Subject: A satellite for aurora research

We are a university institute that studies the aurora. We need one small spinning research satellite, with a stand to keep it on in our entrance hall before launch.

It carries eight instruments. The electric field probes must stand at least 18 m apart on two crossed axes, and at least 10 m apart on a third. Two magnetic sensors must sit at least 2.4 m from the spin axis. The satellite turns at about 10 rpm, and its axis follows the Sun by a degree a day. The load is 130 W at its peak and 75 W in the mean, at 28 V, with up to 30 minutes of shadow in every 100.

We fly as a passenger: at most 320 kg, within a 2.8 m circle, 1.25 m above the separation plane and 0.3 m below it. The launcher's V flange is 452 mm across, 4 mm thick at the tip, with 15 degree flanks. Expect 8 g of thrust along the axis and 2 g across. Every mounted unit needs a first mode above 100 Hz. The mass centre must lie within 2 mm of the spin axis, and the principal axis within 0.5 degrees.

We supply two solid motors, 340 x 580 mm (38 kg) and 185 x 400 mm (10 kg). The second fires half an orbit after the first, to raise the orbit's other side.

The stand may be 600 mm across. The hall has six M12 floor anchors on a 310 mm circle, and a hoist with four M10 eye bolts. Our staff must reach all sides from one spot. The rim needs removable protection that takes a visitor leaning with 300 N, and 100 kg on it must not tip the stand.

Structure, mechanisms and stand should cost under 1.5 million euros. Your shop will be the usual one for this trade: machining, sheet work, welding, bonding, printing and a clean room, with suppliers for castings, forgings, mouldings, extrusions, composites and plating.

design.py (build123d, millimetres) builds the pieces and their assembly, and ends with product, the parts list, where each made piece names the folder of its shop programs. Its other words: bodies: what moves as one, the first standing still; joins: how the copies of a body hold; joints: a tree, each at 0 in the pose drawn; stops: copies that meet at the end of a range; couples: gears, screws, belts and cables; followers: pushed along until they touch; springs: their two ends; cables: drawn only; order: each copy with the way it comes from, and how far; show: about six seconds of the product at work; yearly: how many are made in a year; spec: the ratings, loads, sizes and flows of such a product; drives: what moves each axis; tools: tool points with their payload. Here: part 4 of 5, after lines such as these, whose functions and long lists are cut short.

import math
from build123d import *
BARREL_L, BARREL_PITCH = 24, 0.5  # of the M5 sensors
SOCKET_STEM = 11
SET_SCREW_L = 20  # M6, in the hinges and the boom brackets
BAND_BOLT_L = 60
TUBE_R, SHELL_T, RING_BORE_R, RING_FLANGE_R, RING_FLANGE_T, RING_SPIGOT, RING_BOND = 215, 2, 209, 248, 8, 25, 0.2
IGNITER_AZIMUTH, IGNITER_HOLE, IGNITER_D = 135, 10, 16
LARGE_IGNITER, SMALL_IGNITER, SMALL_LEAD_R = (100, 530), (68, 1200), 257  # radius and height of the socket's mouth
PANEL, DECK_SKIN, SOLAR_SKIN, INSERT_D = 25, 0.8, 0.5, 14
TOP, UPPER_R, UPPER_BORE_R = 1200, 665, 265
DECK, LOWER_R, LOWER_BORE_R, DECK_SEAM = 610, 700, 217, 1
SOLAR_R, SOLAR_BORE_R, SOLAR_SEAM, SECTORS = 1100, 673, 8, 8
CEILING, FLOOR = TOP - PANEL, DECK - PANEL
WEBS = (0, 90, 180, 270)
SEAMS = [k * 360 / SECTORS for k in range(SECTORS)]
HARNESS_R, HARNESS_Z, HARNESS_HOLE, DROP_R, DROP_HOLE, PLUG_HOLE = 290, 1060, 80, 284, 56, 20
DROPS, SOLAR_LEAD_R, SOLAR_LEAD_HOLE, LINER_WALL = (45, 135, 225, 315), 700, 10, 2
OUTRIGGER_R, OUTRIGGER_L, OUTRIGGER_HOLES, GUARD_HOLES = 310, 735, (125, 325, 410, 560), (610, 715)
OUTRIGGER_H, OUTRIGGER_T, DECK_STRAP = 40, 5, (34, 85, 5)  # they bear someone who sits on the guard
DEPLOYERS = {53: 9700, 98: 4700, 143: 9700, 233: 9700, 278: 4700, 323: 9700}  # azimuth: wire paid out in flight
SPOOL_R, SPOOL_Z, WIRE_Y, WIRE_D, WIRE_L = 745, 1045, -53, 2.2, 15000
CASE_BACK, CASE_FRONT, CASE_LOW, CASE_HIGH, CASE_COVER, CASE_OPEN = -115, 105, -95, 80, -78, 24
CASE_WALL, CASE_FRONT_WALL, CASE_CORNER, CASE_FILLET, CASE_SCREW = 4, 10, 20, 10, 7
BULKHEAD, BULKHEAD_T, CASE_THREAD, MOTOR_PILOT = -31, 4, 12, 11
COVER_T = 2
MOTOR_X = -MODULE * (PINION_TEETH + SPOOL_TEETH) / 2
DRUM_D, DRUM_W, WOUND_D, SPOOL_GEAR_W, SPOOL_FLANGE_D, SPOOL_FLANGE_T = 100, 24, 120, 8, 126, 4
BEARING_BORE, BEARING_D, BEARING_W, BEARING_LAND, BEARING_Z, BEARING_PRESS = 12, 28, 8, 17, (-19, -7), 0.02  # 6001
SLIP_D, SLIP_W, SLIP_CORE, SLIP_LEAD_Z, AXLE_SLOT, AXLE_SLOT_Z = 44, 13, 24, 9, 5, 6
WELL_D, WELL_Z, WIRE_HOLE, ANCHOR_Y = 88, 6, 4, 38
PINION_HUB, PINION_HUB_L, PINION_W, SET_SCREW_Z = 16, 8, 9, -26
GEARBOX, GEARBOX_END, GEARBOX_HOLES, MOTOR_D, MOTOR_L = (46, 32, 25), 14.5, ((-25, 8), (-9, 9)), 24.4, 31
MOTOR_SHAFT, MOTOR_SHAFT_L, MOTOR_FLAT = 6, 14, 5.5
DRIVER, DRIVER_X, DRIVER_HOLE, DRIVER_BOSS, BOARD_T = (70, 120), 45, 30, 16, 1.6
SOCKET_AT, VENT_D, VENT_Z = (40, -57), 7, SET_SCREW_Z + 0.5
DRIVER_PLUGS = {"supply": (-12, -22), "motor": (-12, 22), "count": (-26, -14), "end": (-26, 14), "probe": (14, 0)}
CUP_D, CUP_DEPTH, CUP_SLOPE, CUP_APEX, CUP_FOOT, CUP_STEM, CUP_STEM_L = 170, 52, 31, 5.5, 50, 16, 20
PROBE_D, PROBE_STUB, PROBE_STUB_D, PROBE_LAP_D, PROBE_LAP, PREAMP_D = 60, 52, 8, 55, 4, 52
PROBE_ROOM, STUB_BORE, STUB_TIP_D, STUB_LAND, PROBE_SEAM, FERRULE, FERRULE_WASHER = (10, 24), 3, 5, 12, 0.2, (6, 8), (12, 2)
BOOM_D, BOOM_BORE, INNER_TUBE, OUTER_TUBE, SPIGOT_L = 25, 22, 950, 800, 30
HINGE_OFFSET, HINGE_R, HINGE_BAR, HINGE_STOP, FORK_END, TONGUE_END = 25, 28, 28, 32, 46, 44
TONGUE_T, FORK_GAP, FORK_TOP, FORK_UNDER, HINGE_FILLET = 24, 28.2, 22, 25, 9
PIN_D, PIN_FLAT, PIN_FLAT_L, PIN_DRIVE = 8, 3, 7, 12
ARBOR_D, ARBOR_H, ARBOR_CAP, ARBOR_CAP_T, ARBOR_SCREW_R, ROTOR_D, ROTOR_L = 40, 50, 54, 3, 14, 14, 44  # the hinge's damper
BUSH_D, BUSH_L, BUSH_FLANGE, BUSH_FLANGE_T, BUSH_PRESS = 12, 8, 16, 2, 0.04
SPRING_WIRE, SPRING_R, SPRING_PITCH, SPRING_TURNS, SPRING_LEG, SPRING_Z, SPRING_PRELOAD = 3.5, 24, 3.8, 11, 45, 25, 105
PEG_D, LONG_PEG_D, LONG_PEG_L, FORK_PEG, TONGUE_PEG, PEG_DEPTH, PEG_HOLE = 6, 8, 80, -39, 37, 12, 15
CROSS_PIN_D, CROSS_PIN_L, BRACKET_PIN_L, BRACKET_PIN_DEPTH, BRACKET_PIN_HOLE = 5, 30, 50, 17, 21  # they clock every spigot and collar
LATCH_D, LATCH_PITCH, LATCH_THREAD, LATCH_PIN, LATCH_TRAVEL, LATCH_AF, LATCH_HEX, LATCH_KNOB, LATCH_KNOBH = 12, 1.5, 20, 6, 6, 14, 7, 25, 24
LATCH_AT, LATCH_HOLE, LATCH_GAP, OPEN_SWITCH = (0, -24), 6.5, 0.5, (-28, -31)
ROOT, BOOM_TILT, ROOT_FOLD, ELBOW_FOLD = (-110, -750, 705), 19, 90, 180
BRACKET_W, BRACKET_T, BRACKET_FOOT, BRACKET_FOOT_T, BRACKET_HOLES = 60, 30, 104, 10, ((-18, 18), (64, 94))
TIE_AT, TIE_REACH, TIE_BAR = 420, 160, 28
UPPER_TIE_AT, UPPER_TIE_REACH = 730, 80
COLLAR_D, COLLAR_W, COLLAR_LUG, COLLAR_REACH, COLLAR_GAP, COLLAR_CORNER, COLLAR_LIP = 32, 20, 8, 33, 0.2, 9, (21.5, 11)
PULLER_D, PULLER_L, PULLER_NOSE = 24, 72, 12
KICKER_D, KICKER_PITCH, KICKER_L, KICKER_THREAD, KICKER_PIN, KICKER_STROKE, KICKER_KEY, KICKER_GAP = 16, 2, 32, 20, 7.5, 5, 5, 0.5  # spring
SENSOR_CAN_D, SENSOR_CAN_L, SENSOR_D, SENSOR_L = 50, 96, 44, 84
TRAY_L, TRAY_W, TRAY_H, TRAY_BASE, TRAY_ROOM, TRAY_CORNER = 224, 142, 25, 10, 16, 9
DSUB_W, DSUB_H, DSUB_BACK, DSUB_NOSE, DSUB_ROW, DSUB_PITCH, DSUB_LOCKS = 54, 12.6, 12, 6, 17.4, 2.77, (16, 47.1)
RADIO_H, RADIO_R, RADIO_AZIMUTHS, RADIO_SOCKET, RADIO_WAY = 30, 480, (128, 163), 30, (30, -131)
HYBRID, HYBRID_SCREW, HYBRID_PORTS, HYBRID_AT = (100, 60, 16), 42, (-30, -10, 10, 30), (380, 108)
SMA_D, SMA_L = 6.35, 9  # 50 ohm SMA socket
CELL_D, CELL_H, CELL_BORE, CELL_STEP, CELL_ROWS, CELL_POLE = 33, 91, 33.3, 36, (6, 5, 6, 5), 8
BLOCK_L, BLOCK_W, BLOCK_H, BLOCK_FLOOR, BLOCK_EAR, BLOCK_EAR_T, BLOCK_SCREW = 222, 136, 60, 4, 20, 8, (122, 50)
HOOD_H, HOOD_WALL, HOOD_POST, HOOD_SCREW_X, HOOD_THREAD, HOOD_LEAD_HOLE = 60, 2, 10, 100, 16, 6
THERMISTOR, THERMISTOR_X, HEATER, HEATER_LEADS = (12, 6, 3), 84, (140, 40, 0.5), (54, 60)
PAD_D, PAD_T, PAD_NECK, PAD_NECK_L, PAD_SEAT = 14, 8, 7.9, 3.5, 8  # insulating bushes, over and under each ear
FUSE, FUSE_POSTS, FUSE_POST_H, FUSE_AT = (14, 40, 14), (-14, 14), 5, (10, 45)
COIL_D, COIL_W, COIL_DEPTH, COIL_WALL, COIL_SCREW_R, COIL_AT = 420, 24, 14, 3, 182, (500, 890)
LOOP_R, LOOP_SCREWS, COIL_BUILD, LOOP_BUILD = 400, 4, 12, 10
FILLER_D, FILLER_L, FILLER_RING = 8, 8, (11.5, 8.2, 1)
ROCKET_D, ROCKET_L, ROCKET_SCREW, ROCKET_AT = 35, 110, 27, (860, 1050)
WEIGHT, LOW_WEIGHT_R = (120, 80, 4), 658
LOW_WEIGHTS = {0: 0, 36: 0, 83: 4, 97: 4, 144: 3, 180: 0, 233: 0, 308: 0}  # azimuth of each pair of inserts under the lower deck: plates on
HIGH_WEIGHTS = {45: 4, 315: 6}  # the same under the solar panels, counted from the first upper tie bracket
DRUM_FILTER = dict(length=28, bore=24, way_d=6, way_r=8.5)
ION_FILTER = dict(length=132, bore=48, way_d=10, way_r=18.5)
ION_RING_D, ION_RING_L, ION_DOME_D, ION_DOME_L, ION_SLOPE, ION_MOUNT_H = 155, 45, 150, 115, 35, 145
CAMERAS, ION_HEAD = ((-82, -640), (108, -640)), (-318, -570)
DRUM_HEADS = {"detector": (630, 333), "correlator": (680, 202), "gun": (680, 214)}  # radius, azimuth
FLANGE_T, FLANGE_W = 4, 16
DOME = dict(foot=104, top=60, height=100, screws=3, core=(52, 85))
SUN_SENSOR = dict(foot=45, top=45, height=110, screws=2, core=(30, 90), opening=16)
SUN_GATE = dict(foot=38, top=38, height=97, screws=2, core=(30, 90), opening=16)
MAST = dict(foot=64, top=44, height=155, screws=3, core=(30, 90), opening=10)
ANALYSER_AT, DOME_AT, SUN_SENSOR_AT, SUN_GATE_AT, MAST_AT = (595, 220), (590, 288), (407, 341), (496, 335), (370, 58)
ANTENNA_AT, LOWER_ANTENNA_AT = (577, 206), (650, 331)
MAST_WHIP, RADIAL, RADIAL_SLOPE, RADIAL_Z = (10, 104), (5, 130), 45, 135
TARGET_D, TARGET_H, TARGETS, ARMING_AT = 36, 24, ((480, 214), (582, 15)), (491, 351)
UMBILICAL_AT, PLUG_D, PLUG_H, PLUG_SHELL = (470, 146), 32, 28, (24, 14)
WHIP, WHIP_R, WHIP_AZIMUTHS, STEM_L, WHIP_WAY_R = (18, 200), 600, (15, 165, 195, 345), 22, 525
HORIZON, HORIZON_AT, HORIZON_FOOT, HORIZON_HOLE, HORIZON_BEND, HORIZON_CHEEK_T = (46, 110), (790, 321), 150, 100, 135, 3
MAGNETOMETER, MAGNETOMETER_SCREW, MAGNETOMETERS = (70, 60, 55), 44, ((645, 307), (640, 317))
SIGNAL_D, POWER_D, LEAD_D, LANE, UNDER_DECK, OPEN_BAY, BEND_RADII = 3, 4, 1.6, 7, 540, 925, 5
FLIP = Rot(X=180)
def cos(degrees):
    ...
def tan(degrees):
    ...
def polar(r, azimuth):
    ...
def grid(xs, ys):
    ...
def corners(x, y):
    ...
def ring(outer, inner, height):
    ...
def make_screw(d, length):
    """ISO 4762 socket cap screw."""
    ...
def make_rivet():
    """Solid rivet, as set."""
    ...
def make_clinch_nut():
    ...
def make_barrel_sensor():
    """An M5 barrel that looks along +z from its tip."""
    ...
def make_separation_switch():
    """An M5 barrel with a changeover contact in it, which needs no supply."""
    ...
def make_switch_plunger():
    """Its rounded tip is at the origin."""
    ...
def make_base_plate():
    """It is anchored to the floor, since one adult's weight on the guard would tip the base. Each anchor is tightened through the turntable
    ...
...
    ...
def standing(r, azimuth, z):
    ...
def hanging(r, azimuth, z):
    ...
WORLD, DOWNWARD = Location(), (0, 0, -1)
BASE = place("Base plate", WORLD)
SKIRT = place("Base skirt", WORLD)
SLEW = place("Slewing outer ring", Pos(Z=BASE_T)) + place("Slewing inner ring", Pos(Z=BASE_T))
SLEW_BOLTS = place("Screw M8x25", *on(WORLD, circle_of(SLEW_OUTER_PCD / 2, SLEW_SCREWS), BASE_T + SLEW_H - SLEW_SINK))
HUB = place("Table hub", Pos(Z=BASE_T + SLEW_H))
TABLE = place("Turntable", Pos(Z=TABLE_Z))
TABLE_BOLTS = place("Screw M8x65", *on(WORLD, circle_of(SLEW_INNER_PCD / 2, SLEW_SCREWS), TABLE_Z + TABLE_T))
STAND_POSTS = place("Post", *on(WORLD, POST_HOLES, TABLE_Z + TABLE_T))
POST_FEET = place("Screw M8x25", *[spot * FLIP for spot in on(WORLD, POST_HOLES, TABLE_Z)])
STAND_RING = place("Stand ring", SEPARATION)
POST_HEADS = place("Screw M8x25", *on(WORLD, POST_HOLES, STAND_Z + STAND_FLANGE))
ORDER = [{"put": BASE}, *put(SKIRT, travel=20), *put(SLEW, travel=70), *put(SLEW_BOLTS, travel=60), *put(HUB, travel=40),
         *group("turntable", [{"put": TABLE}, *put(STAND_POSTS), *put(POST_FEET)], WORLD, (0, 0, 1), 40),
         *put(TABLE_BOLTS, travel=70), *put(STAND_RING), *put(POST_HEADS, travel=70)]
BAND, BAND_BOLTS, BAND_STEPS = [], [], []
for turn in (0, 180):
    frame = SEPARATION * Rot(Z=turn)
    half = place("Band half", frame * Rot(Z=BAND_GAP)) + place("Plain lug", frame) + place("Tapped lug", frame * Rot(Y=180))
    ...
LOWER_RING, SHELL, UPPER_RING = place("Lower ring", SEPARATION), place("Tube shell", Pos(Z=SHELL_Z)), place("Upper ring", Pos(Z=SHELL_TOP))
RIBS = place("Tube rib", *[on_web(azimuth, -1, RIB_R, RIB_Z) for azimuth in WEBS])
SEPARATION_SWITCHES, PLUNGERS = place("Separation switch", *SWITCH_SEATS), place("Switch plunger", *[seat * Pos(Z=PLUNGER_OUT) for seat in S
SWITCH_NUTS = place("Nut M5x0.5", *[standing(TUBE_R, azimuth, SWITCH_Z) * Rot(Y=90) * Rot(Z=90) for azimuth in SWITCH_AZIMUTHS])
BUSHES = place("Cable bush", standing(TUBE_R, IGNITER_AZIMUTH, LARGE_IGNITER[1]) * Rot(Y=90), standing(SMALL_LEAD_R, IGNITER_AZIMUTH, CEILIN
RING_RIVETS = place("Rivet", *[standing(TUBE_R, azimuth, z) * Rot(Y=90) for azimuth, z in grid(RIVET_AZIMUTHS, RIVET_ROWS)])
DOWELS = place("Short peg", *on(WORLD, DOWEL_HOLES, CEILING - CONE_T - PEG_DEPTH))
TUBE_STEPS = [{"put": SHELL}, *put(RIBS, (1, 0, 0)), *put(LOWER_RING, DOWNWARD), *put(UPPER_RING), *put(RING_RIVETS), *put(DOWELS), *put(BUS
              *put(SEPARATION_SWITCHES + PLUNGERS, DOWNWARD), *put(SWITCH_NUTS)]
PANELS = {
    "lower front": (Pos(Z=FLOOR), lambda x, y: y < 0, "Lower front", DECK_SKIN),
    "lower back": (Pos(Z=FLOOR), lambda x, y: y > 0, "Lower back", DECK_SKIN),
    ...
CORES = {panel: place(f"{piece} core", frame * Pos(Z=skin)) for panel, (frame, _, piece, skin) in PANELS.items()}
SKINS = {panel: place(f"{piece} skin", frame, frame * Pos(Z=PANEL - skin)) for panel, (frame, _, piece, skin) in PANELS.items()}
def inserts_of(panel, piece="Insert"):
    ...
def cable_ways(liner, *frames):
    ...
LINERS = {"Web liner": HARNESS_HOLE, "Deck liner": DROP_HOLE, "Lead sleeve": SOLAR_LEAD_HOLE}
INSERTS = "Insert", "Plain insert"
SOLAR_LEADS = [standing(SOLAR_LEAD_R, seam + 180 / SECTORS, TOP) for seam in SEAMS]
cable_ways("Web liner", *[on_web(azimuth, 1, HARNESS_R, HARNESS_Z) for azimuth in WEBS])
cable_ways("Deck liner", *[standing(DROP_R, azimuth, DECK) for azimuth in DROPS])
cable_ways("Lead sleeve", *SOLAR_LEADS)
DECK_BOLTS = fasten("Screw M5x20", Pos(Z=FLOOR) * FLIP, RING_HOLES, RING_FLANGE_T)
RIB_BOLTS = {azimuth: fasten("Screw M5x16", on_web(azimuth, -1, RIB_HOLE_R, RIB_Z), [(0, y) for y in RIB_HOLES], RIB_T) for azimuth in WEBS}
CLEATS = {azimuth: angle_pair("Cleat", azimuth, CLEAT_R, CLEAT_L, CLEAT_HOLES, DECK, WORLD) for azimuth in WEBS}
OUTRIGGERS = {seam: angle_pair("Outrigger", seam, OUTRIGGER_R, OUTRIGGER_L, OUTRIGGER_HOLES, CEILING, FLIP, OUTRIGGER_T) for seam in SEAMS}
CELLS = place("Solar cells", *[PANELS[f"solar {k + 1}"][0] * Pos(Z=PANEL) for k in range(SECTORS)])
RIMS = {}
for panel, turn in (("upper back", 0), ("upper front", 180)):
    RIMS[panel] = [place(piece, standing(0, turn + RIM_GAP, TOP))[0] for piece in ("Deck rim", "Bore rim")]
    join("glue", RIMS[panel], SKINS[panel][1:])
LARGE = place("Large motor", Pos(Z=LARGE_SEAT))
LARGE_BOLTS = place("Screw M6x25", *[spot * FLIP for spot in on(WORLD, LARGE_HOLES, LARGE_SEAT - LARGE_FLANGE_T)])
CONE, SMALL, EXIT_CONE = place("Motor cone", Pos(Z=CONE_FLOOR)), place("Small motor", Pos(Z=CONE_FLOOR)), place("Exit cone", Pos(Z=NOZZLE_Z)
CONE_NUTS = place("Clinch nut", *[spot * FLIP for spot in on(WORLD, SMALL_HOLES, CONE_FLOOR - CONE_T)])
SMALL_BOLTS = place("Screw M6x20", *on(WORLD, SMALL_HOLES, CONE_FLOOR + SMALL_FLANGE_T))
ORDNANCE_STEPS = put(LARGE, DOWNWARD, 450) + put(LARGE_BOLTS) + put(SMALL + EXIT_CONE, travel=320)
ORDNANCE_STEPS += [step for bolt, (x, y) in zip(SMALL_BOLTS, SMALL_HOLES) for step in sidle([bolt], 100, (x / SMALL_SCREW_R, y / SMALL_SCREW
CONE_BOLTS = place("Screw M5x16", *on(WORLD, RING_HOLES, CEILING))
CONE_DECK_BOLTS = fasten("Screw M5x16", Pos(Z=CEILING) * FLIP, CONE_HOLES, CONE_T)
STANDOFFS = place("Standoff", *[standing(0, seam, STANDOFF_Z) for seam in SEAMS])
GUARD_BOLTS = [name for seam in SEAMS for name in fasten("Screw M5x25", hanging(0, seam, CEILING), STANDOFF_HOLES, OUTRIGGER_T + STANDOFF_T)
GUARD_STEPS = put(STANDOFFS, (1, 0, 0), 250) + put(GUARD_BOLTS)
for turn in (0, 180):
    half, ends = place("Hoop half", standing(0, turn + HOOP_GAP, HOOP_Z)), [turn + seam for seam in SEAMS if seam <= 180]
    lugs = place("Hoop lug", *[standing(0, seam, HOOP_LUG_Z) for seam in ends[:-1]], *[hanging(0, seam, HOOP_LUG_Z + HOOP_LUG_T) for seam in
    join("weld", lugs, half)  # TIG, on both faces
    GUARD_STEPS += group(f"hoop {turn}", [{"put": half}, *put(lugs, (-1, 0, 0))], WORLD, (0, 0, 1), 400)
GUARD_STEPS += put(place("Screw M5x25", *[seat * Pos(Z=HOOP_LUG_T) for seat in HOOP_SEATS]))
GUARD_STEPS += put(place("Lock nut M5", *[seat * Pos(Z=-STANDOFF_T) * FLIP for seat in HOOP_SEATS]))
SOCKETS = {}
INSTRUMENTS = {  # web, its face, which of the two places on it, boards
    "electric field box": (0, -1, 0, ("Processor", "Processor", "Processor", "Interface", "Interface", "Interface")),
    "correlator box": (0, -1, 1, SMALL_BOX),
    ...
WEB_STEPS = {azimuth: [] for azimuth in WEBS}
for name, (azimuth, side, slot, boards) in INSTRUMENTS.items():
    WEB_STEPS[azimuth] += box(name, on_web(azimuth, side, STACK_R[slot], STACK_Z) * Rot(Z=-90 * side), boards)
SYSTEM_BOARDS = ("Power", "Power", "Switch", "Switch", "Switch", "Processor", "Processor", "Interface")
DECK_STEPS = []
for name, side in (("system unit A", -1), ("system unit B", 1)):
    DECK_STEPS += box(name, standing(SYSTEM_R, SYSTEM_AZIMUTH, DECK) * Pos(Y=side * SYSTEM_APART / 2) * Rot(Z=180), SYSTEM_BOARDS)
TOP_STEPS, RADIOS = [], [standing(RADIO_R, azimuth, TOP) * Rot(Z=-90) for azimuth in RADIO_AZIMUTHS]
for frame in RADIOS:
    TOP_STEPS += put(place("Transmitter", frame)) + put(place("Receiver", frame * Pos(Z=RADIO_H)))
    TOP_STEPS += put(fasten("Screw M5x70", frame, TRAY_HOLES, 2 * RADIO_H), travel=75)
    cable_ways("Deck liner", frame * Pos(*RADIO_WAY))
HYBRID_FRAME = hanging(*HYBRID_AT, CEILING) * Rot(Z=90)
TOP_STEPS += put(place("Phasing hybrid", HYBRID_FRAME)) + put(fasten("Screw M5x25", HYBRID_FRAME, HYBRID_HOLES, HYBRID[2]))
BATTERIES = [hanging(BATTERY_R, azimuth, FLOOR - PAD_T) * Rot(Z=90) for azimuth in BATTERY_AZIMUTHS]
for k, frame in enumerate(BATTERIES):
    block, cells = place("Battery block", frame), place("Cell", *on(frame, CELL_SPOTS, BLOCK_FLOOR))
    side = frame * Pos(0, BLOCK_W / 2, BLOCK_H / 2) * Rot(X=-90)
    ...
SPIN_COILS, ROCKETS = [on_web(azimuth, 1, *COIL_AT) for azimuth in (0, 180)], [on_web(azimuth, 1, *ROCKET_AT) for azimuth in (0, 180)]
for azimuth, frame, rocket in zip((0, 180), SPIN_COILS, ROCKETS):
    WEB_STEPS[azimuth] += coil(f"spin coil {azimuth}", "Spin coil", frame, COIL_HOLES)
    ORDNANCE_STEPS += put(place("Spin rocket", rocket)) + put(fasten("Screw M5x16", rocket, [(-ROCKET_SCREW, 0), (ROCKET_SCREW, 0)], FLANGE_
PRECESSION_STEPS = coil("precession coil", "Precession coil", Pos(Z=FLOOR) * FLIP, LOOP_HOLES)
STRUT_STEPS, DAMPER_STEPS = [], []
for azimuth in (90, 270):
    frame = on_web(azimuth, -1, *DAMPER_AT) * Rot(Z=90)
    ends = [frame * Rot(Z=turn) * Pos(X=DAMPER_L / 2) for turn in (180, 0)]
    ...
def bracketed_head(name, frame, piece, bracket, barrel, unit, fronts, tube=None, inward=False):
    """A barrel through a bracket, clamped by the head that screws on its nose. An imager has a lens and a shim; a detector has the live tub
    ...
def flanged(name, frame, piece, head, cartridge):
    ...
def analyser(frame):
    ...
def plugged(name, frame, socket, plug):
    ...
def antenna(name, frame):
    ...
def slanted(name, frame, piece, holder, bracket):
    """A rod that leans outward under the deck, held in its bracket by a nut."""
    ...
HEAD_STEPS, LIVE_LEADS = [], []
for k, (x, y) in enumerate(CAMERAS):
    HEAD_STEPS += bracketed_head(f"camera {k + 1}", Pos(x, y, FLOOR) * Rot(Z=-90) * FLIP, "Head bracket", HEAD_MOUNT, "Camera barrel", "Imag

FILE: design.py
HEAD_STEPS += bracketed_head("ion head", Pos(*ION_HEAD, FLOOR) * Rot(Z=180) * FLIP, "Ion bracket", ION_MOUNT, "Ion barrel", "Particle detector",
                             [("Ion ring", 0), ("Ion dome", ION_RING_L)], ("Ion electrode", ION_FILTER), inward=True)
for name, at in DRUM_HEADS.items():
    frame, unit, tube = (hanging(*at, FLOOR), "Electron gun", None) if name == "gun" else (standing(*at, DECK), "Particle detector", ("Drum electrode", DRUM_FILTER))
    HEAD_STEPS += bracketed_head(name, frame, "Head bracket", HEAD_MOUNT, "Electron barrel", unit, [("Drum head", 0)], tube)
HEAD_STEPS += analyser(standing(*ANALYSER_AT, DECK) * Rot(Z=30))
HEAD_STEPS += plugged("umbilical", hanging(*UMBILICAL_AT, FLOOR), "Umbilical socket", "Test plug")
HEAD_STEPS += flanged("cold plasma", standing(*DOME_AT, DECK), "Plasma dome", DOME, "Plasma collector")
HEAD_STEPS += antenna("lower antenna", hanging(*LOWER_ANTENNA_AT, FLOOR) * Rot(Z=30))
for k, azimuth in enumerate(WHIP_AZIMUTHS):
    HEAD_STEPS += slanted(f"whip {k + 1}", hanging(WHIP_R, azimuth, FLOOR) * Rot(Z=180), "Whip", "Slant bracket", SLANT_MOUNT)
    cable_ways("Deck liner", standing(WHIP_WAY_R, azimuth, DECK))  # the whip's plug goes on through it, from above

HEAD_STEPS += slanted("horizon sensor", hanging(*HORIZON_AT, FLOOR), "Horizon sensor", "Horizon bracket", HORIZON_MOUNT)
for k, at in enumerate(MAGNETOMETERS):
    frame = standing(*at, DECK) * Rot(Z=90)
    SOCKETS[f"magnetometer {k + 1}"] = [frame * Pos(Z=MAGNETOMETER[2] + 10)]
    HEAD_STEPS += put(place("Attitude magnetometer", frame)) + put(fasten("Screw M5x16", frame, [(-MAGNETOMETER_SCREW, 0), (MAGNETOMETER_SCREW, 0)], FLANGE_T))

TOP_STEPS += antenna("upper antenna", standing(*ANTENNA_AT, TOP))
TOP_STEPS += flanged("sun sensor", standing(*SUN_SENSOR_AT, TOP), "Sun sensor", SUN_SENSOR, "Sun cell")
TOP_STEPS += flanged("sun gate", standing(*SUN_GATE_AT, TOP), "Sun gate", SUN_GATE, "Sun cell")
MAST_FRAME = standing(*MAST_AT, TOP)
TOP_STEPS += flanged("mast", MAST_FRAME, "Mast", MAST, "Mast feed")
TOP_STEPS += put(place("Whip insulator", MAST_FRAME * Pos(Z=MAST["height"]))) + put(place("Mast whip", MAST_FRAME * Pos(Z=WHIP_SEAT)))
TOP_STEPS += put(place("Nut M10", MAST_FRAME * Pos(Z=WHIP_SEAT)), travel=MAST_WHIP[1] + 10) + put(place("Radial", *[MAST_FRAME * seat for seat in RADIAL_SEATS]), travel=15)
TOP_STEPS += plugged("arming plug", standing(*ARMING_AT, TOP) * Rot(Z=90), "Arming socket", "Arming plug")
for at in TARGETS:
    TOP_STEPS += put(fasten("Survey target", standing(*at, TOP), [(0, 0)], 0))

# Wire boom deployers
DEPLOYER_STEPS, WIRE_BOOMS = [], []
for azimuth, reach in DEPLOYERS.items():
    frame = standing(SPOOL_R, azimuth, SPOOL_Z) * Rot(X=90)
    mouth, motor_seat = frame * Pos(CASE_FRONT, WIRE_Y, 0) * Rot(Y=90), frame * Pos(MOTOR_X, 0, BAY)
    sphere, board_seat = mouth * Pos(Z=PROBE_SEAT), frame * Pos(DRIVER_X, 0, BAY - DRIVER_BOSS) * FLIP
    case, axle, spool = place("Deployer case", frame), place("Spool axle", frame), place("Spool", frame)
    motor, shaft = place("Gear motor", motor_seat * Rot(Z=90)), place("Gear motor shaft", motor_seat)
    pinion = place("Pinion", frame * Pos(MOTOR_X, 0, PINION_Z))
    set_screw = place("Set screw M3x5", frame * Pos(MOTOR_X - MOTOR_FLAT + MOTOR_SHAFT / 2 - 5, 0, SET_SCREW_Z) * Rot(Y=-90))
    inner = place("Bearing inner ring", *[frame * Pos(Z=z) for z in BEARING_Z])
    outer = place("Bearing outer ring", *[frame * Pos(Z=z) for z in BEARING_Z])
    wound = place("Wound wire", frame * Pos(Z=0.2 - DRUM_W / 2))
    stator, rotor = place("Slip ring stator", frame * Pos(Z=SLIP_Z)), place("Slip ring rotor", frame * Pos(Z=SLIP_Z + 1))
    anchor = place("Wire ferrule", frame * Pos(ANCHOR_X, ANCHOR_Y, SLIP_LEAD_Z) * Rot(Y=90))
    probe = place("Probe base", sphere) + place("Ferrule washer", sphere * Pos(Z=-PROBE_ROOM[1])) + place("Wire ferrule", sphere * Pos(Z=FERRULE_WASHER[1] - PROBE_ROOM[1]))
    probe += place("Probe board", sphere * Pos(Z=-PROBE_LAP - BOARD_T)) + place("Probe cap", sphere)
    socket_seat = frame * Pos(CASE_BACK, *SOCKET_AT) * Rot(Y=-90)
    join("press", outer, spool)
    join("glue", rotor + anchor, spool)
    join("glue", probe[1:3], probe[:2])  # plain epoxy, on both faces of the washer
    join("glue", probe[-1:], probe[:1])  # silver-filled epoxy at the seam, so that the sphere is one electrode
    join("linked", wound, spool)
    spool_steps = [{"put": spool}, *put([inner[0], outer[0]], DOWNWARD), *put(place("Bearing spacer", frame * Pos(Z=BEARING_Z[1] - SPACER_L))),
                   *put([inner[1], outer[1]]), *put(stator + rotor), *put(anchor, (-1, 0, 0), 20), {"put": wound, "in_place": "wound"}]
    cover_seat = frame * Pos(Z=CASE_OPEN)
    cover_steps = [{"put": place("Spool cover", cover_seat)}, *put(place("Wire keeper", frame), DOWNWARD, 10), *put(place("Screw M4x10", *on(cover_seat, KEEPER_HOLES, COVER_T)))]
    steps = [{"put": case}, *put(motor + shaft, DOWNWARD, 70), *put(place("Screw M3x8", *on(frame, MOTOR_HOLES, BULKHEAD)), travel=70),
             *put(pinion, travel=60), *put(set_screw, travel=50), *put(axle, travel=70),
             *put(place("Nut M12x1", frame * Pos(Z=BAY) * FLIP), travel=50),
             *put(place("Optical sensor", *on(frame, SPOOL_SENSORS, SPOOL_LOW - 2)), DOWNWARD, 70),
             *put(place("Nut M5x0.5", *[spot * FLIP for spot in on(frame, SPOOL_SENSORS, BAY)]), travel=50),
             *put(place("Socket", socket_seat)), *put(place("Nut M12x1", socket_seat * Pos(Z=-CASE_WALL) * FLIP), travel=10),
             *put(place("Probe cup", mouth)), *put(place("Nut M16x1.5", mouth * Pos(Z=-CASE_FRONT_WALL) * FLIP), travel=12),
             *group(f"spool {azimuth}", spool_steps, frame, (0, 0, 1), 60),
             *put(place("Nut M12x1", frame * Pos(Z=NUT_Z))),
             *put(place("Deployer board", board_seat)), *put(place("Screw M3x8", *on(board_seat, corners(DRIVER_HOLE, DRIVER_HOLE), BOARD_T))),
             *put(place("Deployer cover", frame * Pos(Z=CASE_COVER - COVER_T)), DOWNWARD),
             *put(place("Screw M4x10", *[spot * FLIP for spot in on(frame, CASE_HOLES, CASE_COVER - COVER_T)])),
             *group(f"spool cover {azimuth}", cover_steps, frame, (0, 0, 1), 40), *put(place("Screw M4x10", *on(cover_seat, CASE_HOLES, COVER_T))),
             *group(f"probe {azimuth}", [{"put": probe[:1]}, *each(probe[1:])], mouth, (0, 0, 1), 80)]
    DEPLOYER_STEPS += bench(f"deployer {azimuth}", steps) + reach_in([f"@deployer {azimuth}"], azimuth, 5)
    through = on(frame * Pos(Y=FOOT_TOP) * Rot(X=90), FOOT_HOLES, -PANEL)  # the screws come from above
    place("Plain insert", *through)
    DEPLOYER_STEPS += put(place("Screw M5x35", *[spot * FLIP for spot in through]))
    SOCKETS[f"deployer {azimuth}"] = [socket_seat * Pos(Z=12)]
    WIRE_BOOMS.append(dict(azimuth=azimuth, reach=reach, frame=frame, mouth=mouth, board=board_seat, motor=motor, shaft=shaft, pinion=pinion,
                           rotor=shaft + pinion + set_screw, spool=spool + outer + wound + rotor + anchor, probe=probe))


def hinge(name, frame, fold, spring):
    """One sprung, damped, latching hinge, folded. Gives its copies and its steps."""
    leaf, under, near = frame * Rot(Z=fold), frame * Pos(Z=-FORK_UNDER), frame * Pos(Z=-TONGUE_T / 2 - LATCH_GAP)
    latch_seat = near * Pos(*LATCH_AT, -LATCH_THREAD) * FLIP
    fork, tongue = place("Hinge fork", frame), place("Hinge tongue", leaf)
    pin, set_screw = place("Hinge pin", leaf), place("Set screw M6x20", leaf * Pos(Y=PIN_FLAT + SET_SCREW_L) * Rot(X=-90))
    bushes = place("Hinge bush", *[frame * turn * Pos(Z=-FORK_GAP / 2) for turn in (WORLD, FLIP)])
    pegs = place("Short peg", frame * Pos(FORK_PEG, -HINGE_OFFSET, FORK_TOP - PEG_DEPTH)) + place("Long peg", leaf * Pos(TONGUE_PEG, -HINGE_OFFSET, TONGUE_T / 2 - PEG_DEPTH))
    coiled = place(spring, frame * Pos(Z=SPRING_Z) * Rot(Z=spring_legs(fold)[0]))
    damper = place("Hinge damper", frame * Pos(Z=FORK_TOP)) + place("Damper rotor", leaf * Pos(Z=FORK_TOP))
    screws = place("Screw M4x60", *on(frame, ARBOR_HOLES, FORK_TOP + ARBOR_H + ARBOR_CAP_T))
    latch = place("Latch body", latch_seat) + place("Latch plunger", latch_seat * Pos(Z=LATCH_TRAVEL - LATCH_GAP))
    switch = place("Proximity switch", near * Pos(*OPEN_SWITCH))
    locks = place("Nut M12x1.5", under * Pos(*LATCH_AT) * FLIP) + place("Nut M5x0.5", under * Pos(*OPEN_SWITCH) * FLIP)
    join("press", bushes + pegs, fork * 3 + tongue)
    steps = [{"put": fork}, *[{"put": [bush], "path": [list(Vector(direction(PLACE[bush])) * BUSH_L), list(Vector(direction(frame, (1, 0, 0))) * 50)]} for bush in bushes],
             *put(pegs[:1]), *group(f"{name} tongue", [{"put": tongue}, *put(pegs[1:])], frame, (0, 1, 0), 80), *put(pin, travel=60), *put(set_screw, travel=30),
             *put(coiled, travel=60), *put(damper, travel=60), *put(screws, travel=65), *group(f"{name} plunger", [{"put": latch}, *put(locks[:1], DOWNWARD)], frame, DOWNWARD, 40),
             *put(switch, DOWNWARD), *put(locks[1:])]
    return dict(name=name, frame=frame, leaf=leaf, fold=fold, fork=fork, tongue=tongue, spring=coiled, latch=latch, switch=PLACE[switch[0]], steps=steps,
                fixed=fork + bushes + pegs[:1] + damper[:1] + screws + latch[:1] + switch + locks, moving=tongue + pin + set_screw + damper[1:] + pegs[1:])


def bracket_steps(piece, frame, height, lean):
    """Gives the steps of a boom bracket, and those of the pin and the set screw that hold a spigot in it."""
    bracket, pin = place(piece, frame), place("Bracket pin", frame * bracket_pin(height, lean) * Pos(Z=-BRACKET_PIN_DEPTH))
    set_screw = place("Set screw M6x20", frame * Pos(SPIGOT_D / 2 + SET_SCREW_L, BRACKET_T / 2, height) * Rot(Y=90))
    join("press", pin, bracket)
    return put(bracket) + put(fasten("Screw M5x20", frame, grid(*BRACKET_HOLES), BRACKET_FOOT_T)), put(pin, travel=BRACKET_PIN_L) + sidle(set_screw, 25, direction(frame), 100)


def launch_tie(name, frame, piece, collars):
    """A tie head with its plunger and its pin puller."""
    back = frame * Pos(Y=TIE_BACK) * Rot(X=90)
    head, kicker = place(piece, frame), place("Kicker", back) + place("Kicker pin", back * Pos(Z=KICKER_GAP))
    puller = place("Pin puller", frame * Pos(Z=PULLER_SEAT)) + place("Tie pin", frame * Pos(Z=PULLER_SEAT))
    return dict(name=name, frame=frame, back=back, kicker=kicker, puller=puller, collars=collars,
                steps=group(name, [{"put": head}, *put(kicker, DOWNWARD)], frame, (0, -1, 0), 40))


def cross_pins(line, crosses):
    return place("Cross pin", *[line * Pos(Z=z) * Rot(Y=-90) * Pos(Z=-CROSS_PIN_L / 2) for z in crosses])


# Stiff booms. In a boom's frame x runs along the stowed links, y inward and z along the hinges.
BOOM_STEPS, STIFF_BOOMS = [], []
for k, (turn, sensor_kind) in enumerate(((0, "Fluxgate"), (180, "Search coil")), 1):
    frame = Rot(Z=turn) * Pos(*ROOT) * Rot(Y=-BOOM_TILT)
    root = hinge(f"root {k}", frame * Rot(Z=-90), ROOT_FOLD, "Root spring")
    elbow = hinge(f"elbow {k}", frame * Pos(INNER_LINK, -2 * HINGE_OFFSET, 0) * FLIP, ELBOW_FOLD, "Elbow spring")
    inner_line, outer_line = [joint["leaf"] * Pos(TONGUE_END, -HINGE_OFFSET, 0) * Rot(Y=90) for joint in (root, elbow)]
    inner_tube, outer_tube = place("Inner tube", inner_line), place("Outer tube", outer_line)
    inner_pins, outer_pins = cross_pins(inner_line, INNER_CROSSES), cross_pins(outer_line, OUTER_CROSSES)
    low, high = [frame * Pos(x, -2 * HINGE_OFFSET, 0) for x in (TIE_AT, UPPER_TIE_AT)]
    inner_collars, outer_collars = [place("Tie collar", *[tie * Rot(X=roll) * Pos(Y=HINGE_OFFSET) * Rot(Y=90) * Rot(Z=-90) for tie in (low, high)]) for roll in (0, 180)]
    can = place("Sensor can", outer_line * Pos(Z=OUTER_TUBE))
    sensor = place(sensor_kind, outer_line * Pos(Z=OUTER_TUBE + CAN_FLOOR))
    ties = [launch_tie(f"tie {k}", low, "Tie head", inner_collars[:1] + outer_collars[:1]),
            launch_tie(f"upper tie {k}", high * Rot(Y=180), "Upper tie head", inner_collars[1:] + outer_collars[1:])]
    join("glue", root["tongue"] + elbow["fork"] + inner_collars + inner_pins, inner_tube)
    join("glue", elbow["tongue"] + can + outer_collars + outer_pins, outer_tube)
    join("glue", sensor, can)
    root_foot = Pos(*point(root["frame"], -FORK_END, -HINGE_OFFSET)[:2], DECK) * Rot(Z=turn)
    tie_foot = Pos(*point(low, 0, TIE_REACH, -TIE_DROP)[:2], DECK) * Rot(Z=turn)
    upper_foot = Pos(*point(high, 0, UPPER_TIE_REACH + BRACKET_T, TIE_DROP)[:2], CEILING) * Rot(Z=turn) * FLIP
    root_steps, root_lock = bracket_steps("Root bracket", root_foot, ROOT_HEIGHT, -BOOM_TILT)
    tie_steps, tie_lock = bracket_steps("Tie bracket", tie_foot, TIE_HEIGHT, -BOOM_TILT)
    upper_steps, upper_lock = bracket_steps("Upper tie bracket", upper_foot, UPPER_TIE_HEIGHT, BOOM_TILT)
    outer_steps = [{"put": outer_tube}, *put(outer_collars, travel=800), *put(can), *put(sensor, travel=100), *put(outer_pins[1:])]
    steps = [{"put": inner_tube}, *put(inner_collars, travel=650), *group(elbow["name"], elbow["steps"], frame, (1, 0, 0), 40),
             *bench(f"outer link {k}", outer_steps), {"put": [f"@outer link {k}"], "path": [list(Vector(direction(frame, way)) * 40) for way in ((-1, 0, 0), (0, -1, 0))]},
             *group(root["name"], root["steps"], frame, (-1, 0, 0), 40), *put(inner_pins + outer_pins[:1])]
    HEAD_STEPS += root_steps + tie_steps
    BOOM_STEPS += [*upper_steps, *ties[0]["steps"], *tie_lock, *ties[1]["steps"], *upper_lock, *group(f"boom {k}", steps, frame, (0, -1, 0), 120), *root_lock]
    ORDNANCE_STEPS += [step for tie in ties for step in put(tie["puller"], DOWNWARD, 70)]
    STIFF_BOOMS.append(dict(frame=frame, ties=ties, root=root, elbow=elbow, can=can, tip=outer_line * Pos(Z=OUTER_TUBE + SENSOR_CAN_L),
                            inner=root["moving"] + inner_tube + inner_collars + inner_pins + elbow["fixed"],
                            outer=elbow["moving"] + outer_tube + outer_collars + outer_pins + can + sensor))

# All solar panels are alike: those without a tie bracket have its inserts to spare, for balance weights
SPARE_FEET = {seam: Rot(Z=seam) * PLACE["Upper tie bracket-1"] for seam in SEAMS if seam % 180}
place("Insert", *[spot for foot in SPARE_FEET.values() for spot in on(foot, grid(*BRACKET_HOLES), -PANEL)])


def weights(frame, count):
    """A stack of plates on two inserts that are there already."""
    plates = place("Balance weight", *[frame * Pos(Z=WEIGHT[2] * k) for k in range(count)])
    screws = place("Screw M5x35" if count > 3 else "Screw M5x25", *on(frame, WEIGHT_HOLES, WEIGHT[2] * count))
    return each(plates, travel=10) + put(screws)


# Balance plates in two planes bring the mass centre within 1 mm of z, and the principal axis within 0.3 degrees.
LOW_STATIONS = {azimuth: hanging(LOW_WEIGHT_R, azimuth, FLOOR) * Rot(Z=90) for azimuth in LOW_WEIGHTS}
place("Insert", *[spot for station in LOW_STATIONS.values() for spot in on(station, WEIGHT_HOLES, -PANEL)])
STACKS = [(LOW_STATIONS[azimuth], count) for azimuth, count in LOW_WEIGHTS.items() if count]
STACKS += [(SPARE_FEET[turn] * Pos(Y=BRACKET_HOLES[1][1]), count) for turn, count in HIGH_WEIGHTS.items()]
WEIGHT_STEPS = [step for frame, count in STACKS for step in weights(frame, count)]


def panel_group(panel, way, travel, *more):
    """A panel is bonded and gets its inserts and liners on the bench."""
    inserts = [name for piece in (*INSERTS, *LINERS) for name in inserts_of(panel, piece)]
    join("glue", SKINS[panel] + inserts, CORES[panel])
    up = list(direction(PANELS[panel][0]))
    steps = [{"put": SKINS[panel][:1]}, *put(CORES[panel]), *put(SKINS[panel][1:]), {"put": inserts, "from": up, "travel": 30}, *more]
    return group(panel, steps, PANELS[panel][0], way, travel)


def inboard(names):
    return [name for name in names if math.hypot(*point(PLACE[name])[:2]) < UPPER_R]


BUS = TUBE_STEPS + panel_group("lower front", (0, -1, 0), 400) + panel_group("lower back", (0, 1, 0), 400) + put(DECK_BOLTS) + PRECESSION_STEPS
for azimuth in WEBS:
    angles = put(CLEATS[azimuth][0], (0, 1, 0)) + put(OUTRIGGERS[azimuth][0], (0, 1, 0))
    BUS += panel_group(f"web {azimuth}", (1, 0, 0), 500, *angles) + put(CLEATS[azimuth][1]) + put(RIB_BOLTS[azimuth])
BUS += [step for azimuth in WEBS for step in WEB_STEPS[azimuth]] + DECK_STEPS + HEAD_STEPS + STRUT_STEPS + DAMPER_STEPS

LID = [{"put": CONE}, *put(CONE_NUTS), *put(BUSHES[1:])]
LID += [step for panel, rims in RIMS.items() for step in panel_group(panel, (0, 0, 1), 400, *put(rims))] + put(CONE_DECK_BOLTS)
for seam in SEAMS[1::2]:
    LID += put(OUTRIGGERS[seam][0]) + put(inboard(OUTRIGGERS[seam][1]))
    strap = standing(OUTRIGGER_R + OUTRIGGER_HOLES[1], seam, TOP)  # its screws enter the outriggers' inserts from above
    LID += put(place("Deck strap", strap)) + put(place("Screw M5x16", *on(strap, STRAP_HOLES, DECK_STRAP[2])))
BUS += group("upper deck", LID + TOP_STEPS, WORLD, (0, 0, 1), 300) + put(CONE_BOLTS)
for azimuth in WEBS:
    BUS += reach_in(inboard(OUTRIGGERS[azimuth][1]), azimuth, 45)
for k in range(SECTORS):
    BUS += panel_group(f"solar {k + 1}", (0, 0, 1), 60, *put([CELLS[k]]))
for seam, (_, screws) in OUTRIGGERS.items():
    BUS += reach_in([name for name in screws if name not in inboard(screws)], seam, 45)
BUS += DEPLOYER_STEPS + BOOM_STEPS + ORDNANCE_STEPS + WEIGHT_STEPS
ORDER += group("satellite", BUS, WORLD, (0, 0, 1), 300) + BAND_STEPS + put(BAND_BOLTS, travel=70) + GUARD_STEPS


# ---------------------------------------------------------------- cables

CABLES, USED = [], {}
WHITE, FIRING, COAX, DARK = "#d9d4c4 plastic", "#b4452a plastic", "#8a6a3a plastic", "black plastic"
LANES = iter(sorted(((LANE * i, LANE * j) for i in range(-5, 6) for j in range(-5, 6)), key=lambda lane: math.hypot(*lane)))
SOCKET_SPOTS = grid((-2, 2), (0, 4.5, -4.5, 9, -9))


def cable(d, finish, *runs):
    """A cable through corners that are rounded. Each run is a body and the corners that move with it."""
    bodies = [body for body, spots in runs for _ in spots]
    spots = [Vector(spot) for _, some in runs for spot in some]
    legs = [b - a for a, b in zip(spots, spots[1:])]
    ways = [leg.normalized() for leg in legs]
    needs = [0, *[BEND_RADII * d * tan(a.get_angle(b) / 2) for a, b in zip(ways, ways[1:])], 0]
    shares = [min(1, (leg.length - 1) / max(a + b, 1)) for leg, a, b in zip(legs, needs, needs[1:])]
    through = [(bodies[0], spots[0], ways[0])]
    for k in range(1, len(legs)):
        reach = needs[k] * min(shares[k - 1:k + 1])
        through += [(bodies[k], spots[k] - ways[k - 1] * reach, ways[k - 1])] if reach > 0.1 else []
        through += [(bodies[k], spots[k] + ways[k] * reach, ways[k])]
    through.append((bodies[-1], spots[-1], ways[-1]))
    CABLES.append({"d": d, "finish": finish, "through": [[body, [round(v, 2) for v in at], [round(v, 4) for v in way]] for body, at, way in through]})


def path(frame, *spots):
    return [point(frame, *spot) for spot in spots]


def azimuth_of(spot):
    return math.degrees(math.atan2(spot[1], spot[0])) % 360


def at_height(spot, z):
    return spot[0], spot[1], z


def turn_of(name):
    """How many cables have used this socket or hole before."""
    USED[name] = USED.get(name, -1) + 1
    return USED[name]


def rising(*spots):
    """From under the lower deck, up through the nearest of its four holes."""
    drop = min(DROPS, key=lambda azimuth: abs(azimuth - azimuth_of(spots[-1])))
    turn = turn_of(drop)
    hole = standing(DROP_R, drop, 0) * Pos(*polar(LANE * math.sqrt(turn) * 0.7, 137.5 * turn))
    return [*spots, *path(hole, (0, 0, spots[-1][2]), (0, 0, OPEN_BAY))]


def hanging_lead(frame):
    """From a socket below the lower deck."""
    start, clear = path(frame, (0, 0, 0), (0, 0, 37 if direction(frame)[2] < -0.99 else 25))
    if abs(clear[2] - UNDER_DECK) < 20:
        return rising(start, clear)
    return rising(start, clear, at_height(tuple(Vector(clear) - Vector(*polar(60, azimuth_of(clear)))), UNDER_DECK))


def plug(name, k=0):
    """From a free place on a socket to the open bay."""
    frame = SOCKETS[name][k]
    if name.endswith(" box") or name.startswith("system"):
        turn = turn_of((name, k))
        start, clear = path(frame * Pos(*SOCKET_SPOTS[turn % len(SOCKET_SPOTS)]), (0, 0, 0), (0, 0, 70 - 5 * k))
    elif name.startswith("whip"):
        start, clear = path(frame, (0, 0, 0), (0, 0, 70))
    elif frame.position.Z < FLOOR:
        return hanging_lead(frame)
    else:
        start, clear = path(frame, (0, 0, 0), (0, 0, 45))
    upright = start[2] > OPEN_BAY or direction(frame)[2] > 0.99
    return [start, clear] if upright else [start, clear, at_height(clear, OPEN_BAY)]


def ring_run(first, last):
    """Round the tube in a lane of its own, the shorter way, through the webs' holes."""
    start, end = (int(azimuth_of(spot) // 30) for spot in (first, last))
    if start // 3 == end // 3:
        return []
    (out, up), count = next(LANES), (end - start + 6) % 12 - 6
    stations = [30 * (start + k * (1 if count > 0 else -1)) + 15 for k in range(abs(count) + 1)]
    return [(*polar((HARNESS_R + out) / cos(15), azimuth), HARNESS_Z + up) for azimuth in stations]


def harness(source, load, d=SIGNAL_D, finish=WHITE, *moving):
    """From one socket to another; moving are the load's runs on other bodies."""
    cable(d, finish, *moving, ("satellite", load + ring_run(load[-1], source[-1]) + source[::-1]))


def system(k, board):
    """Loads alternate between the two system units, and between their boards of one kind."""
    boards = [slot for slot, kind in enumerate(SYSTEM_BOARDS) if kind == board]
    return plug(f"system unit {'AB'[k % 2]}", boards[k // 2 % len(boards)])


def instrument(name, k=0):
    boards = [slot for slot, kind in enumerate(INSTRUMENTS[name][3]) if kind == "Interface"]
    return plug(name, boards[k % len(boards)])


def armed():
    return path(SOCKETS["arming plug"][0] * Pos(*polar(4.5, 36 * turn_of("arming plug"))), (0, 0, 0), (0, 0, 50), (0, -120, 50))


def hybrid(x, side):
    """From one of its sockets, down to the open bay."""
    face, z = HYBRID[1] / 2 + SMA_L, HYBRID[2] / 2
    return path(HYBRID_FRAME, (x, side * face, z), (x, side * (face + 18), z), (x, side * (face + 18), 60))


def umbilical():
    return path(SOCKETS["umbilical"][0] * Pos(*polar(4, 90 * turn_of("umbilical"))), (0, 0, 0), (0, 0, 30), (-140, 25, 60), (-140, 25, OPEN_BAY - DECK))


def radio(k, tier, line):
    """From a transmitter or the receiver on it, down through the upper deck."""
    x, reach = {"aerial": (RADIO_SOCKET, SMA_L), "data": (8 - RADIO_SOCKET, DSUB_NOSE), "supply": (-8 - RADIO_SOCKET, DSUB_NOSE)}[line]
    z, hole = RADIO_H * (tier + 0.5), RADIOS[k] * Pos(*RADIO_WAY) * Pos(*polar(12, 60 * turn_of(("radio", k))))
    return path(RADIOS[k], (x, -TRAY_W / 2 - reach, z), (x, -TRAY_W / 2 - 25, z)) + path(hole, (0, 0, z), (0, 0, -55))


# On the socket face of each box the boards are chained by jumpers, and the two system units are cross-strapped
for name in [*INSTRUMENTS, "system unit A", "system unit B"]:
    for k, (a, b) in enumerate(zip(SOCKETS[name], SOCKETS[name][1:])):
        side = 16 * (-1) ** k
        cable(SIGNAL_D, WHITE, ("satellite", path(a, (0, side, 0), (0, side, 15)) + path(b, (0, side, 15), (0, side, 0))))
for board in ("Power", "Processor"):
    a, b = (system(k, board)[:2] for k in range(2))
    cable(POWER_D, WHITE, ("satellite", a + b[::-1]))

# Supply
for k, frame in enumerate(SOLAR_LEADS):
    harness(system(k, "Power"), path(frame, (0, 0, 0), (0, 0, -80), (-300, 0, -80)))
for k, frame in enumerate(BATTERIES):
    top, above, face = BLOCK_FLOOR + CELL_H, BLOCK_H + HOOD_H + 18, BLOCK_W / 2

    def battery_lead(board, d, finish, *spots):
        x, _, z = spots[-1]
        harness(system(k, board), rising(*path(frame, *spots, (x, face + 40, z), (x, face + 75, FLOOR - PAD_T - UNDER_DECK))), d, finish)

    for a, b in zip(CELL_POLES[1::2], CELL_POLES[2::2]):
        cable(2, "copper", ("satellite", path(frame, (*a, top), (*a, top + 11), (*b, top + 11), (*b, top))))
    minus, plus = CELL_POLES[0], CELL_POLES[-1]
    fused, unfused = [(*spot, FUSE_AT[1] + FUSE_POST_H) for spot in FUSE_SPOTS]
    cable(SIGNAL_D, "red plastic", ("satellite", path(frame, (*plus, top), (*plus, above), at_height(unfused, above), unfused)))
    for post, finish in (((*minus, top), DARK), (fused, "red plastic")):
        battery_lead("Power", SIGNAL_D, finish, post, at_height(post, above + 8))
    for board, x, y in (*[("Switch", x, HEATER[2]) for x in HEATER_LEADS], ("Power", THERMISTOR_X, THERMISTOR[2])):
        battery_lead(board, LEAD_D, WHITE, (x, face + y, BLOCK_H / 2))
for k, board in grid(range(2), ("Power", "Processor")):
    harness(system(k, board), umbilical(), POWER_D)
for k, name in enumerate(INSTRUMENTS):
    harness(system(k, "Switch"), plug(name), POWER_D)
for k, name in enumerate(SEPARATION_SWITCHES):
    harness(system(k, "Power"), rising(*path(PLACE[name], (0, 0, -BARREL_L), (0, 0, -BARREL_L - 5))))

# Attitude coils and sensors
for side in (-3, 3):
    for k, frame in enumerate(SPIN_COILS):
        lead = frame * Rot(Z=-140) * Pos(Z=COIL_W / 2)
        harness(system(k, "Switch"), path(lead, (COIL_R + COIL_BUILD, side, 0), (COIL_D / 2 + 20, side, 0), (COIL_D / 2 + 20, side, 48)), LEAD_D)
    lead = hanging(LOOP_R, DROPS[0], FLOOR - COIL_W / 2)
    harness(system(2, "Switch"), rising(*path(lead, (LOOP_BUILD, side, 0), (35, side, 0), (35, side, 33))), LEAD_D)
for k, name in enumerate(("sun sensor", "sun gate", "magnetometer 1", "magnetometer 2", "horizon sensor")):
    harness(system(k, "Interface"), plug(name))

# Firing lines: from a switch board to the arming plug, and from there to each charge
for k in range(2):
    harness(system(k + 4, "Switch"), armed(), POWER_D, FIRING)
for frame in ROCKETS:
    harness(armed(), path(frame, (-ROCKET_D / 2, 0, 55), (-480, 0, 55)), SIGNAL_D, FIRING)
outward = standing(0, IGNITER_AZIMUTH, 0)
r, z = LARGE_IGNITER
harness(armed(), rising(*path(outward, (r, 0, z), (TUBE_R + 20, 0, z))), SIGNAL_D, FIRING)
r, z = SMALL_IGNITER
harness(armed(), path(outward, (r, 0, z), (r, 0, z + 18), (SMALL_LEAD_R, 0, z + 18), (SMALL_LEAD_R, 0, HARNESS_Z + 60)), SIGNAL_D, FIRING)

# Radios and antennas
for k, tier in grid(range(2), range(2)):
    harness(system(k + 2 * tier, "Processor"), radio(k, tier, "data"))
    harness(system(k + 2, "Switch"), radio(k, tier, "supply"))
harness(radio(0, 0, "aerial"), plug("upper antenna"), SIGNAL_D, COAX)
harness(radio(1, 0, "aerial"), path(SOCKETS["lower antenna"][0] * Rot(Z=30), (0, 0, 0), (0, 0, 16), (-15, -70, 16), (-70, -70, 16), (-70, -70, 220)), SIGNAL_D, COAX)
harness(radio(0, 1, "aerial"), plug("mast"), SIGNAL_D, COAX)
harness(radio(1, 1, "aerial"), hybrid(0, -1), SIGNAL_D, COAX)
for k, x in enumerate(HYBRID_PORTS, 1):
    harness(hybrid(x, 1), plug(f"whip {k}"), SIGNAL_D, COAX)

# Instrument heads
HEADS = {"imager box": ("camera 1", "camera 2"), "hot plasma box": ("analyser",), "electron beam box": ("gun", "detector"),
         "correlator box": ("correlator",), "cold plasma box": ("cold plasma",), "electric field box": [f"deployer {azimuth}" for azimuth in DEPLOYERS]}
for box_name, names in HEADS.items():
    for k, name in enumerate(names):
        harness(instrument(box_name, k), plug(name), POWER_D)
start, clear = path(SOCKETS["ion head"][0], (0, 0, 0), (0, 0, 25))
harness(instrument("hot plasma box", 1), rising(start, clear, (clear[0], clear[1] + 90, UNDER_DECK)), POWER_D)
for ends in LIVE_LEADS:  # from a detector's high-voltage supply to its electrode
    cable(LEAD_D, "red plastic", ("satellite", ends))

# Inside the deployers
for k, boom in enumerate(WIRE_BOOMS, 1):
    frame, lid = boom["frame"], CASE_COVER + 5

    def to_board(name, *spots):
        x, y = DRIVER_PLUGS[name]
        pad = (DRIVER_X + x, -y)
        cable(LEAD_D, WHITE, ("satellite", path(frame, *spots, (*pad, lid), (*pad, BAY - DRIVER_BOSS - BOARD_T))))

    to_board("supply", (CASE_BACK + SOCKET_STEM, *SOCKET_AT), (CASE_BACK + 30, *SOCKET_AT), (CASE_BACK + 60, SOCKET_AT[0], lid))
    tag_y = GEARBOX_END - GEARBOX[0] - MOTOR_L - 8
    for side in (-1, 1):
        x, z = MOTOR_X + side * 8, BAY - GEARBOX[2] / 2
        to_board("motor", (x, tag_y, z), (x, tag_y - 10 + 2 * side, z), (-45, tag_y - 10 + 2 * side, z - 10), (-20, -65, lid))
    for name, spot in zip(("count", "end"), SPOOL_SENSORS):
        to_board(name, (*spot, SPOOL_LOW - 2 - BARREL_L), (*spot, lid))
    to_board("probe", (BEARING_BORE / 2, 0, SLIP_LEAD_Z + 1.2), (0, 0, SLIP_LEAD_Z - 2), (0, 0, lid))
    in_the_well = (SLIP_D / 2, 0), (ANCHOR_Y - 2, 4), (ANCHOR_Y - 6, 22), (12, ANCHOR_Y), (WIRE_ENTRY, ANCHOR_Y)
    cable(WIRE_D, "silver", (f"spool {k}", path(frame, *[(x, y, SLIP_LEAD_Z) for x, y in in_the_well])))
    leaves = math.sqrt((WOUND_D / 2) ** 2 - WIRE_Y**2)
    cable(WIRE_D, "silver", (f"spool {k}", path(frame, (leaves, WIRE_Y, 0))), ("satellite", path(frame, (CASE_FRONT - CUP_STEM_L - 5, WIRE_Y, 0))),
          (f"wire boom {k}", path(boom["mouth"] * Pos(Z=PROBE_SEAT), (0, 0, -PROBE_STUB), (0, 0, -PROBE_LAP - BOARD_T))))

# Stiff booms: each cable passes a hinge along its axis, where it only twists
for k, boom in enumerate(STIFF_BOOMS, 1):
    frame, inner, outer, elbow = boom["frame"], -HINGE_OFFSET, -3 * HINGE_OFFSET, -2 * HINGE_OFFSET
    side, tip = Rot(Z=180 * (k - 1)), INNER_LINK - TONGUE_END - OUTER_TUBE - SENSOR_CAN_L - 8
    above = COLLAR_D / 2 + 4

    def down_the_boom(off):
        between = elbow + 5.5 + off
        return path(frame, (820, between, above), (780, between, 13), (340, between, 13), (250, between, -22), (130, inner + 10 + off, -50),
                    (off, 0, -50), (off, 0, -70))

    def to_the_deck(off):
        return path(frame, (off, 0, -90), (off, 0, -115)) + path(side, (-200 + off, -750, 575), (-215 + off, -730, 650), (-215 + off, -420, 650), (-170 + off, -260, 900))

    harness(instrument(("magnetic field box", "wave box")[k - 1]), to_the_deck(4), SIGNAL_D, DARK,
            (f"elbow {k}", path(frame, (tip, outer, 0), (tip - 22, outer, 0), (tip - 22, outer, 42), (230, outer, 42), (300, outer, above), (900, outer, above),
                                (970, outer, 44), (INNER_LINK, elbow, 44), (INNER_LINK, elbow, 56))),
            (f"root {k}", path(frame, (INNER_LINK, elbow, 72), (INNER_LINK, elbow, 84), (960, inner - 6, 84), (860, inner + 4, above)) + down_the_boom(4)))
    harness(system(k, "Interface"), to_the_deck(0), SIGNAL_D, DARK,
            (f"root {k}", path(boom["elbow"]["switch"], (0, 0, -BARREL_L), (0, 0, -BARREL_L - 16)) + path(frame, (920, inner, 45), (860, inner, above)) + down_the_boom(0)))
    harness(system(k, "Interface"), path(boom["root"]["switch"], (0, 0, -BARREL_L), (0, 0, -BARREL_L - 30)) + to_the_deck(-4)[2:], SIGNAL_D, DARK)
    for tie, onward in zip(boom["ties"], (((360, -700, 700), (350, -450, 770), (240, -240, 900)), ((480, -750, 1085), (240, -330, 1000)))):
        harness(armed(), path(tie["frame"], (0, 0, PULLER_SEAT - PULLER_L), (0, 0, PULLER_SEAT - PULLER_L - 25)) + path(side, *onward), SIGNAL_D, FIRING)


# ---------------------------------------------------------------- assembly


def copies(piece, shape):
    return [PLACE[name] * shape for name in COPIES[piece]]


if __name__ == "__main__":
    assembly = Compound(children=[
        *copies("Base plate", make_base_plate()),  # Base plate
        *copies("Base skirt", make_base_skirt()),  # Base skirt
        *copies("Slewing outer ring", make_slewing_outer_ring()),  # Slewing outer ring
        *copies("Slewing inner ring", make_slewing_inner_ring()),  # Slewing inner ring
        *copies("Table hub", make_table_hub()),  # Table hub
        *copies("Turntable", make_turntable()),  # Turntable
        *copies("Post", make_post()),  # Post
        *copies("Stand ring", make_stand_ring()),  # Stand ring
        *copies("Band half", make_band_half()),  # Band half
        *copies("Plain lug", make_plain_lug()),  # Plain lug
        *copies("Tapped lug", make_tapped_lug()),  # Tapped lug
        *copies("Band bolt", make_screw(8, BAND_BOLT_L)),  # Band bolt
        *copies("Lower ring", make_lower_ring()),  # Lower ring
        *copies("Tube shell", make_tube_shell()),  # Tube shell
        *copies("Upper ring", make_upper_ring()),  # Upper ring
        *copies("Tube rib", make_tube_rib()),  # Tube rib
        *copies("Rivet", make_rivet()),  # Rivet
        *copies("Separation switch", make_separation_switch()),  # Separation switch
        *copies("Switch plunger", make_switch_plunger()),  # Switch plunger
        *copies("Proximity switch", make_barrel_sensor()),  # Proximity switch
        *copies("Cable bush", make_cable_bush()),  # Cable bush
        *copies("Lower front core", make_lower_front_skin(DECK_CORE)),  # Lower front core
        *copies("Lower back core", make_lower_back_skin(DECK_CORE)),  # Lower back core
        *copies("Upper front core", make_upper_front_skin(DECK_CORE)),  # Upper front core
        *copies("Upper back core", make_upper_back_skin(DECK_CORE)),  # Upper back core
        *copies("Coil web core", make_coil_web_skin(DECK_CORE)),  # Coil web core
        *copies("Strut web core", make_strut_web_skin(DECK_CORE)),  # Strut web core
        *copies("Solar core", make_solar_skin(SOLAR_CORE)),  # Solar core
        *copies("Lower front skin", make_lower_front_skin()),  # Lower front skin
        *copies("Lower back skin", make_lower_back_skin()),  # Lower back skin
        *copies("Upper front skin", make_upper_front_skin()),  # Upper front skin
        *copies("Upper back skin", make_upper_back_skin()),  # Upper back skin
        *copies("Coil web skin", make_coil_web_skin()),  # Coil web skin
        *copies("Strut web skin", make_strut_web_skin()),  # Strut web skin
        *copies("Solar skin", make_solar_skin()),  # Solar skin
        *copies("Web liner", make_liner(HARNESS_HOLE)),  # Web liner
        *copies("Deck liner", make_liner(DROP_HOLE)),  # Deck liner
        *copies("Lead sleeve", make_liner(SOLAR_LEAD_HOLE)),  # Lead sleeve
        *copies("Deck rim", make_deck_rim()),  # Deck rim
        *copies("Bore rim", make_bore_rim()),  # Bore rim
        *copies("Deck strap", make_deck_strap()),  # Deck strap
        *copies("Cleat", make_cleat()),  # Cleat
        *copies("Outrigger", make_outrigger()),  # Outrigger
        *copies("Solar cells", make_solar_cells()),  # Solar cells
        *copies("Large motor", make_large_motor()),  # Large motor
        *copies("Motor cone", make_motor_cone()),  # Motor cone
        *copies("Clinch nut", make_clinch_nut()),  # Clinch nut
        *copies("Small motor", make_small_motor()),  # Small motor
        *copies("Exit cone", make_exit_cone()),  # Exit cone
        *copies("Hoop half", make_hoop_half()),  # Hoop half
        *copies("Hoop lug", make_hoop_lug()),  # Hoop lug
        *copies("Standoff", make_standoff()),  # Standoff
        *copies("Tray base", make_tray_base()),  # Tray base
        *copies("Tray", make_tray()),  # Tray
        *copies("Tray cap", make_tray_cap()),  # Tray cap
        *copies("Power board", make_box_board()),  # Power board
        *copies("Board socket", make_board_socket()),  # Board socket
        *copies("Processor board", make_box_board()),  # Processor board
        *copies("Interface board", make_box_board()),  # Interface board
        *copies("Switch board", make_box_board()),  # Switch board
        *copies("Transmitter", make_radio()),  # Transmitter
        *copies("Receiver", make_radio()),  # Receiver
        *copies("Phasing hybrid", make_phasing_hybrid()),  # Phasing hybrid
        *copies("Battery block", make_battery_block()),  # Battery block
        *copies("Cell", make_cell()),  # Cell
        *copies("Heater", make_heater()),  # Heater
        *copies("Battery fuse", make_battery_fuse()),  # Battery fuse
        *copies("Thermistor", make_thermistor()),  # Thermistor
        *copies("Battery hood", make_battery_hood()),  # Battery hood
        *copies("Insulating bush", make_insulating_bush()),  # Insulating bush
        *copies("Battery mat", make_battery_mat()),  # Battery mat
        *copies("Battery blanket", make_battery_blanket()),  # Battery blanket
        *copies("Spin coil frame", make_spin_coil_frame()),  # Spin coil frame
        *copies("Spin coil winding", make_winding(COIL_R, COIL_BUILD)),  # Spin coil winding
        *copies("Spin rocket", make_spin_rocket()),  # Spin rocket
        *copies("Precession coil frame", make_precession_coil_frame()),  # Precession coil frame
        *copies("Precession coil winding", make_winding(LOOP_R, LOOP_BUILD)),  # Precession coil winding
        *copies("Damper pot", make_damper_pot()),  # Damper pot
        *copies("Damper tube", make_damper_tube()),  # Damper tube
        *copies("Pot lid", make_pot_lid()),  # Pot lid
        *copies("Damper oil", make_damper_oil()),  # Damper oil
        *copies("Filler ring", ring(*FILLER_RING)),  # Filler ring
        *copies("Filler plug", make_filler_plug()),  # Filler plug
        *copies("Long strut", make_long_strut()),  # Long strut
        *copies("Strut end", make_strut_end()),  # Strut end
        *copies("Strut lug", make_strut_lug()),  # Strut lug
        *copies("Short strut", make_short_strut()),  # Short strut
        *copies("Camera barrel", make_camera_barrel()),  # Camera barrel
        *copies("Imager", make_detector()),  # Imager
        *copies("Lens", make_lens()),  # Lens
        *copies("Focus shim", make_focus_shim()),  # Focus shim
        *copies("Head bracket", make_head_bracket()),  # Head bracket
        *copies("Head cheek", make_head_cheek()),  # Head cheek
        *copies("Camera baffle", make_camera_baffle()),  # Camera baffle
        *copies("Ion barrel", make_particle_barrel()),  # Ion barrel
        *copies("Particle detector", make_detector()),  # Particle detector
        *copies("Ion bracket", make_ion_bracket()),  # Ion bracket
        *copies("Ion cheek", make_ion_cheek()),  # Ion cheek
        *copies("Ion ring", make_ion_ring()),  # Ion ring
        *copies("Ion dome", make_ion_dome()),  # Ion dome
        *copies("Electron barrel", make_particle_barrel()),  # Electron barrel
        *copies("Drum head", make_drum_head()),  # Drum head
        *copies("Electron gun", make_detector()),  # Electron gun
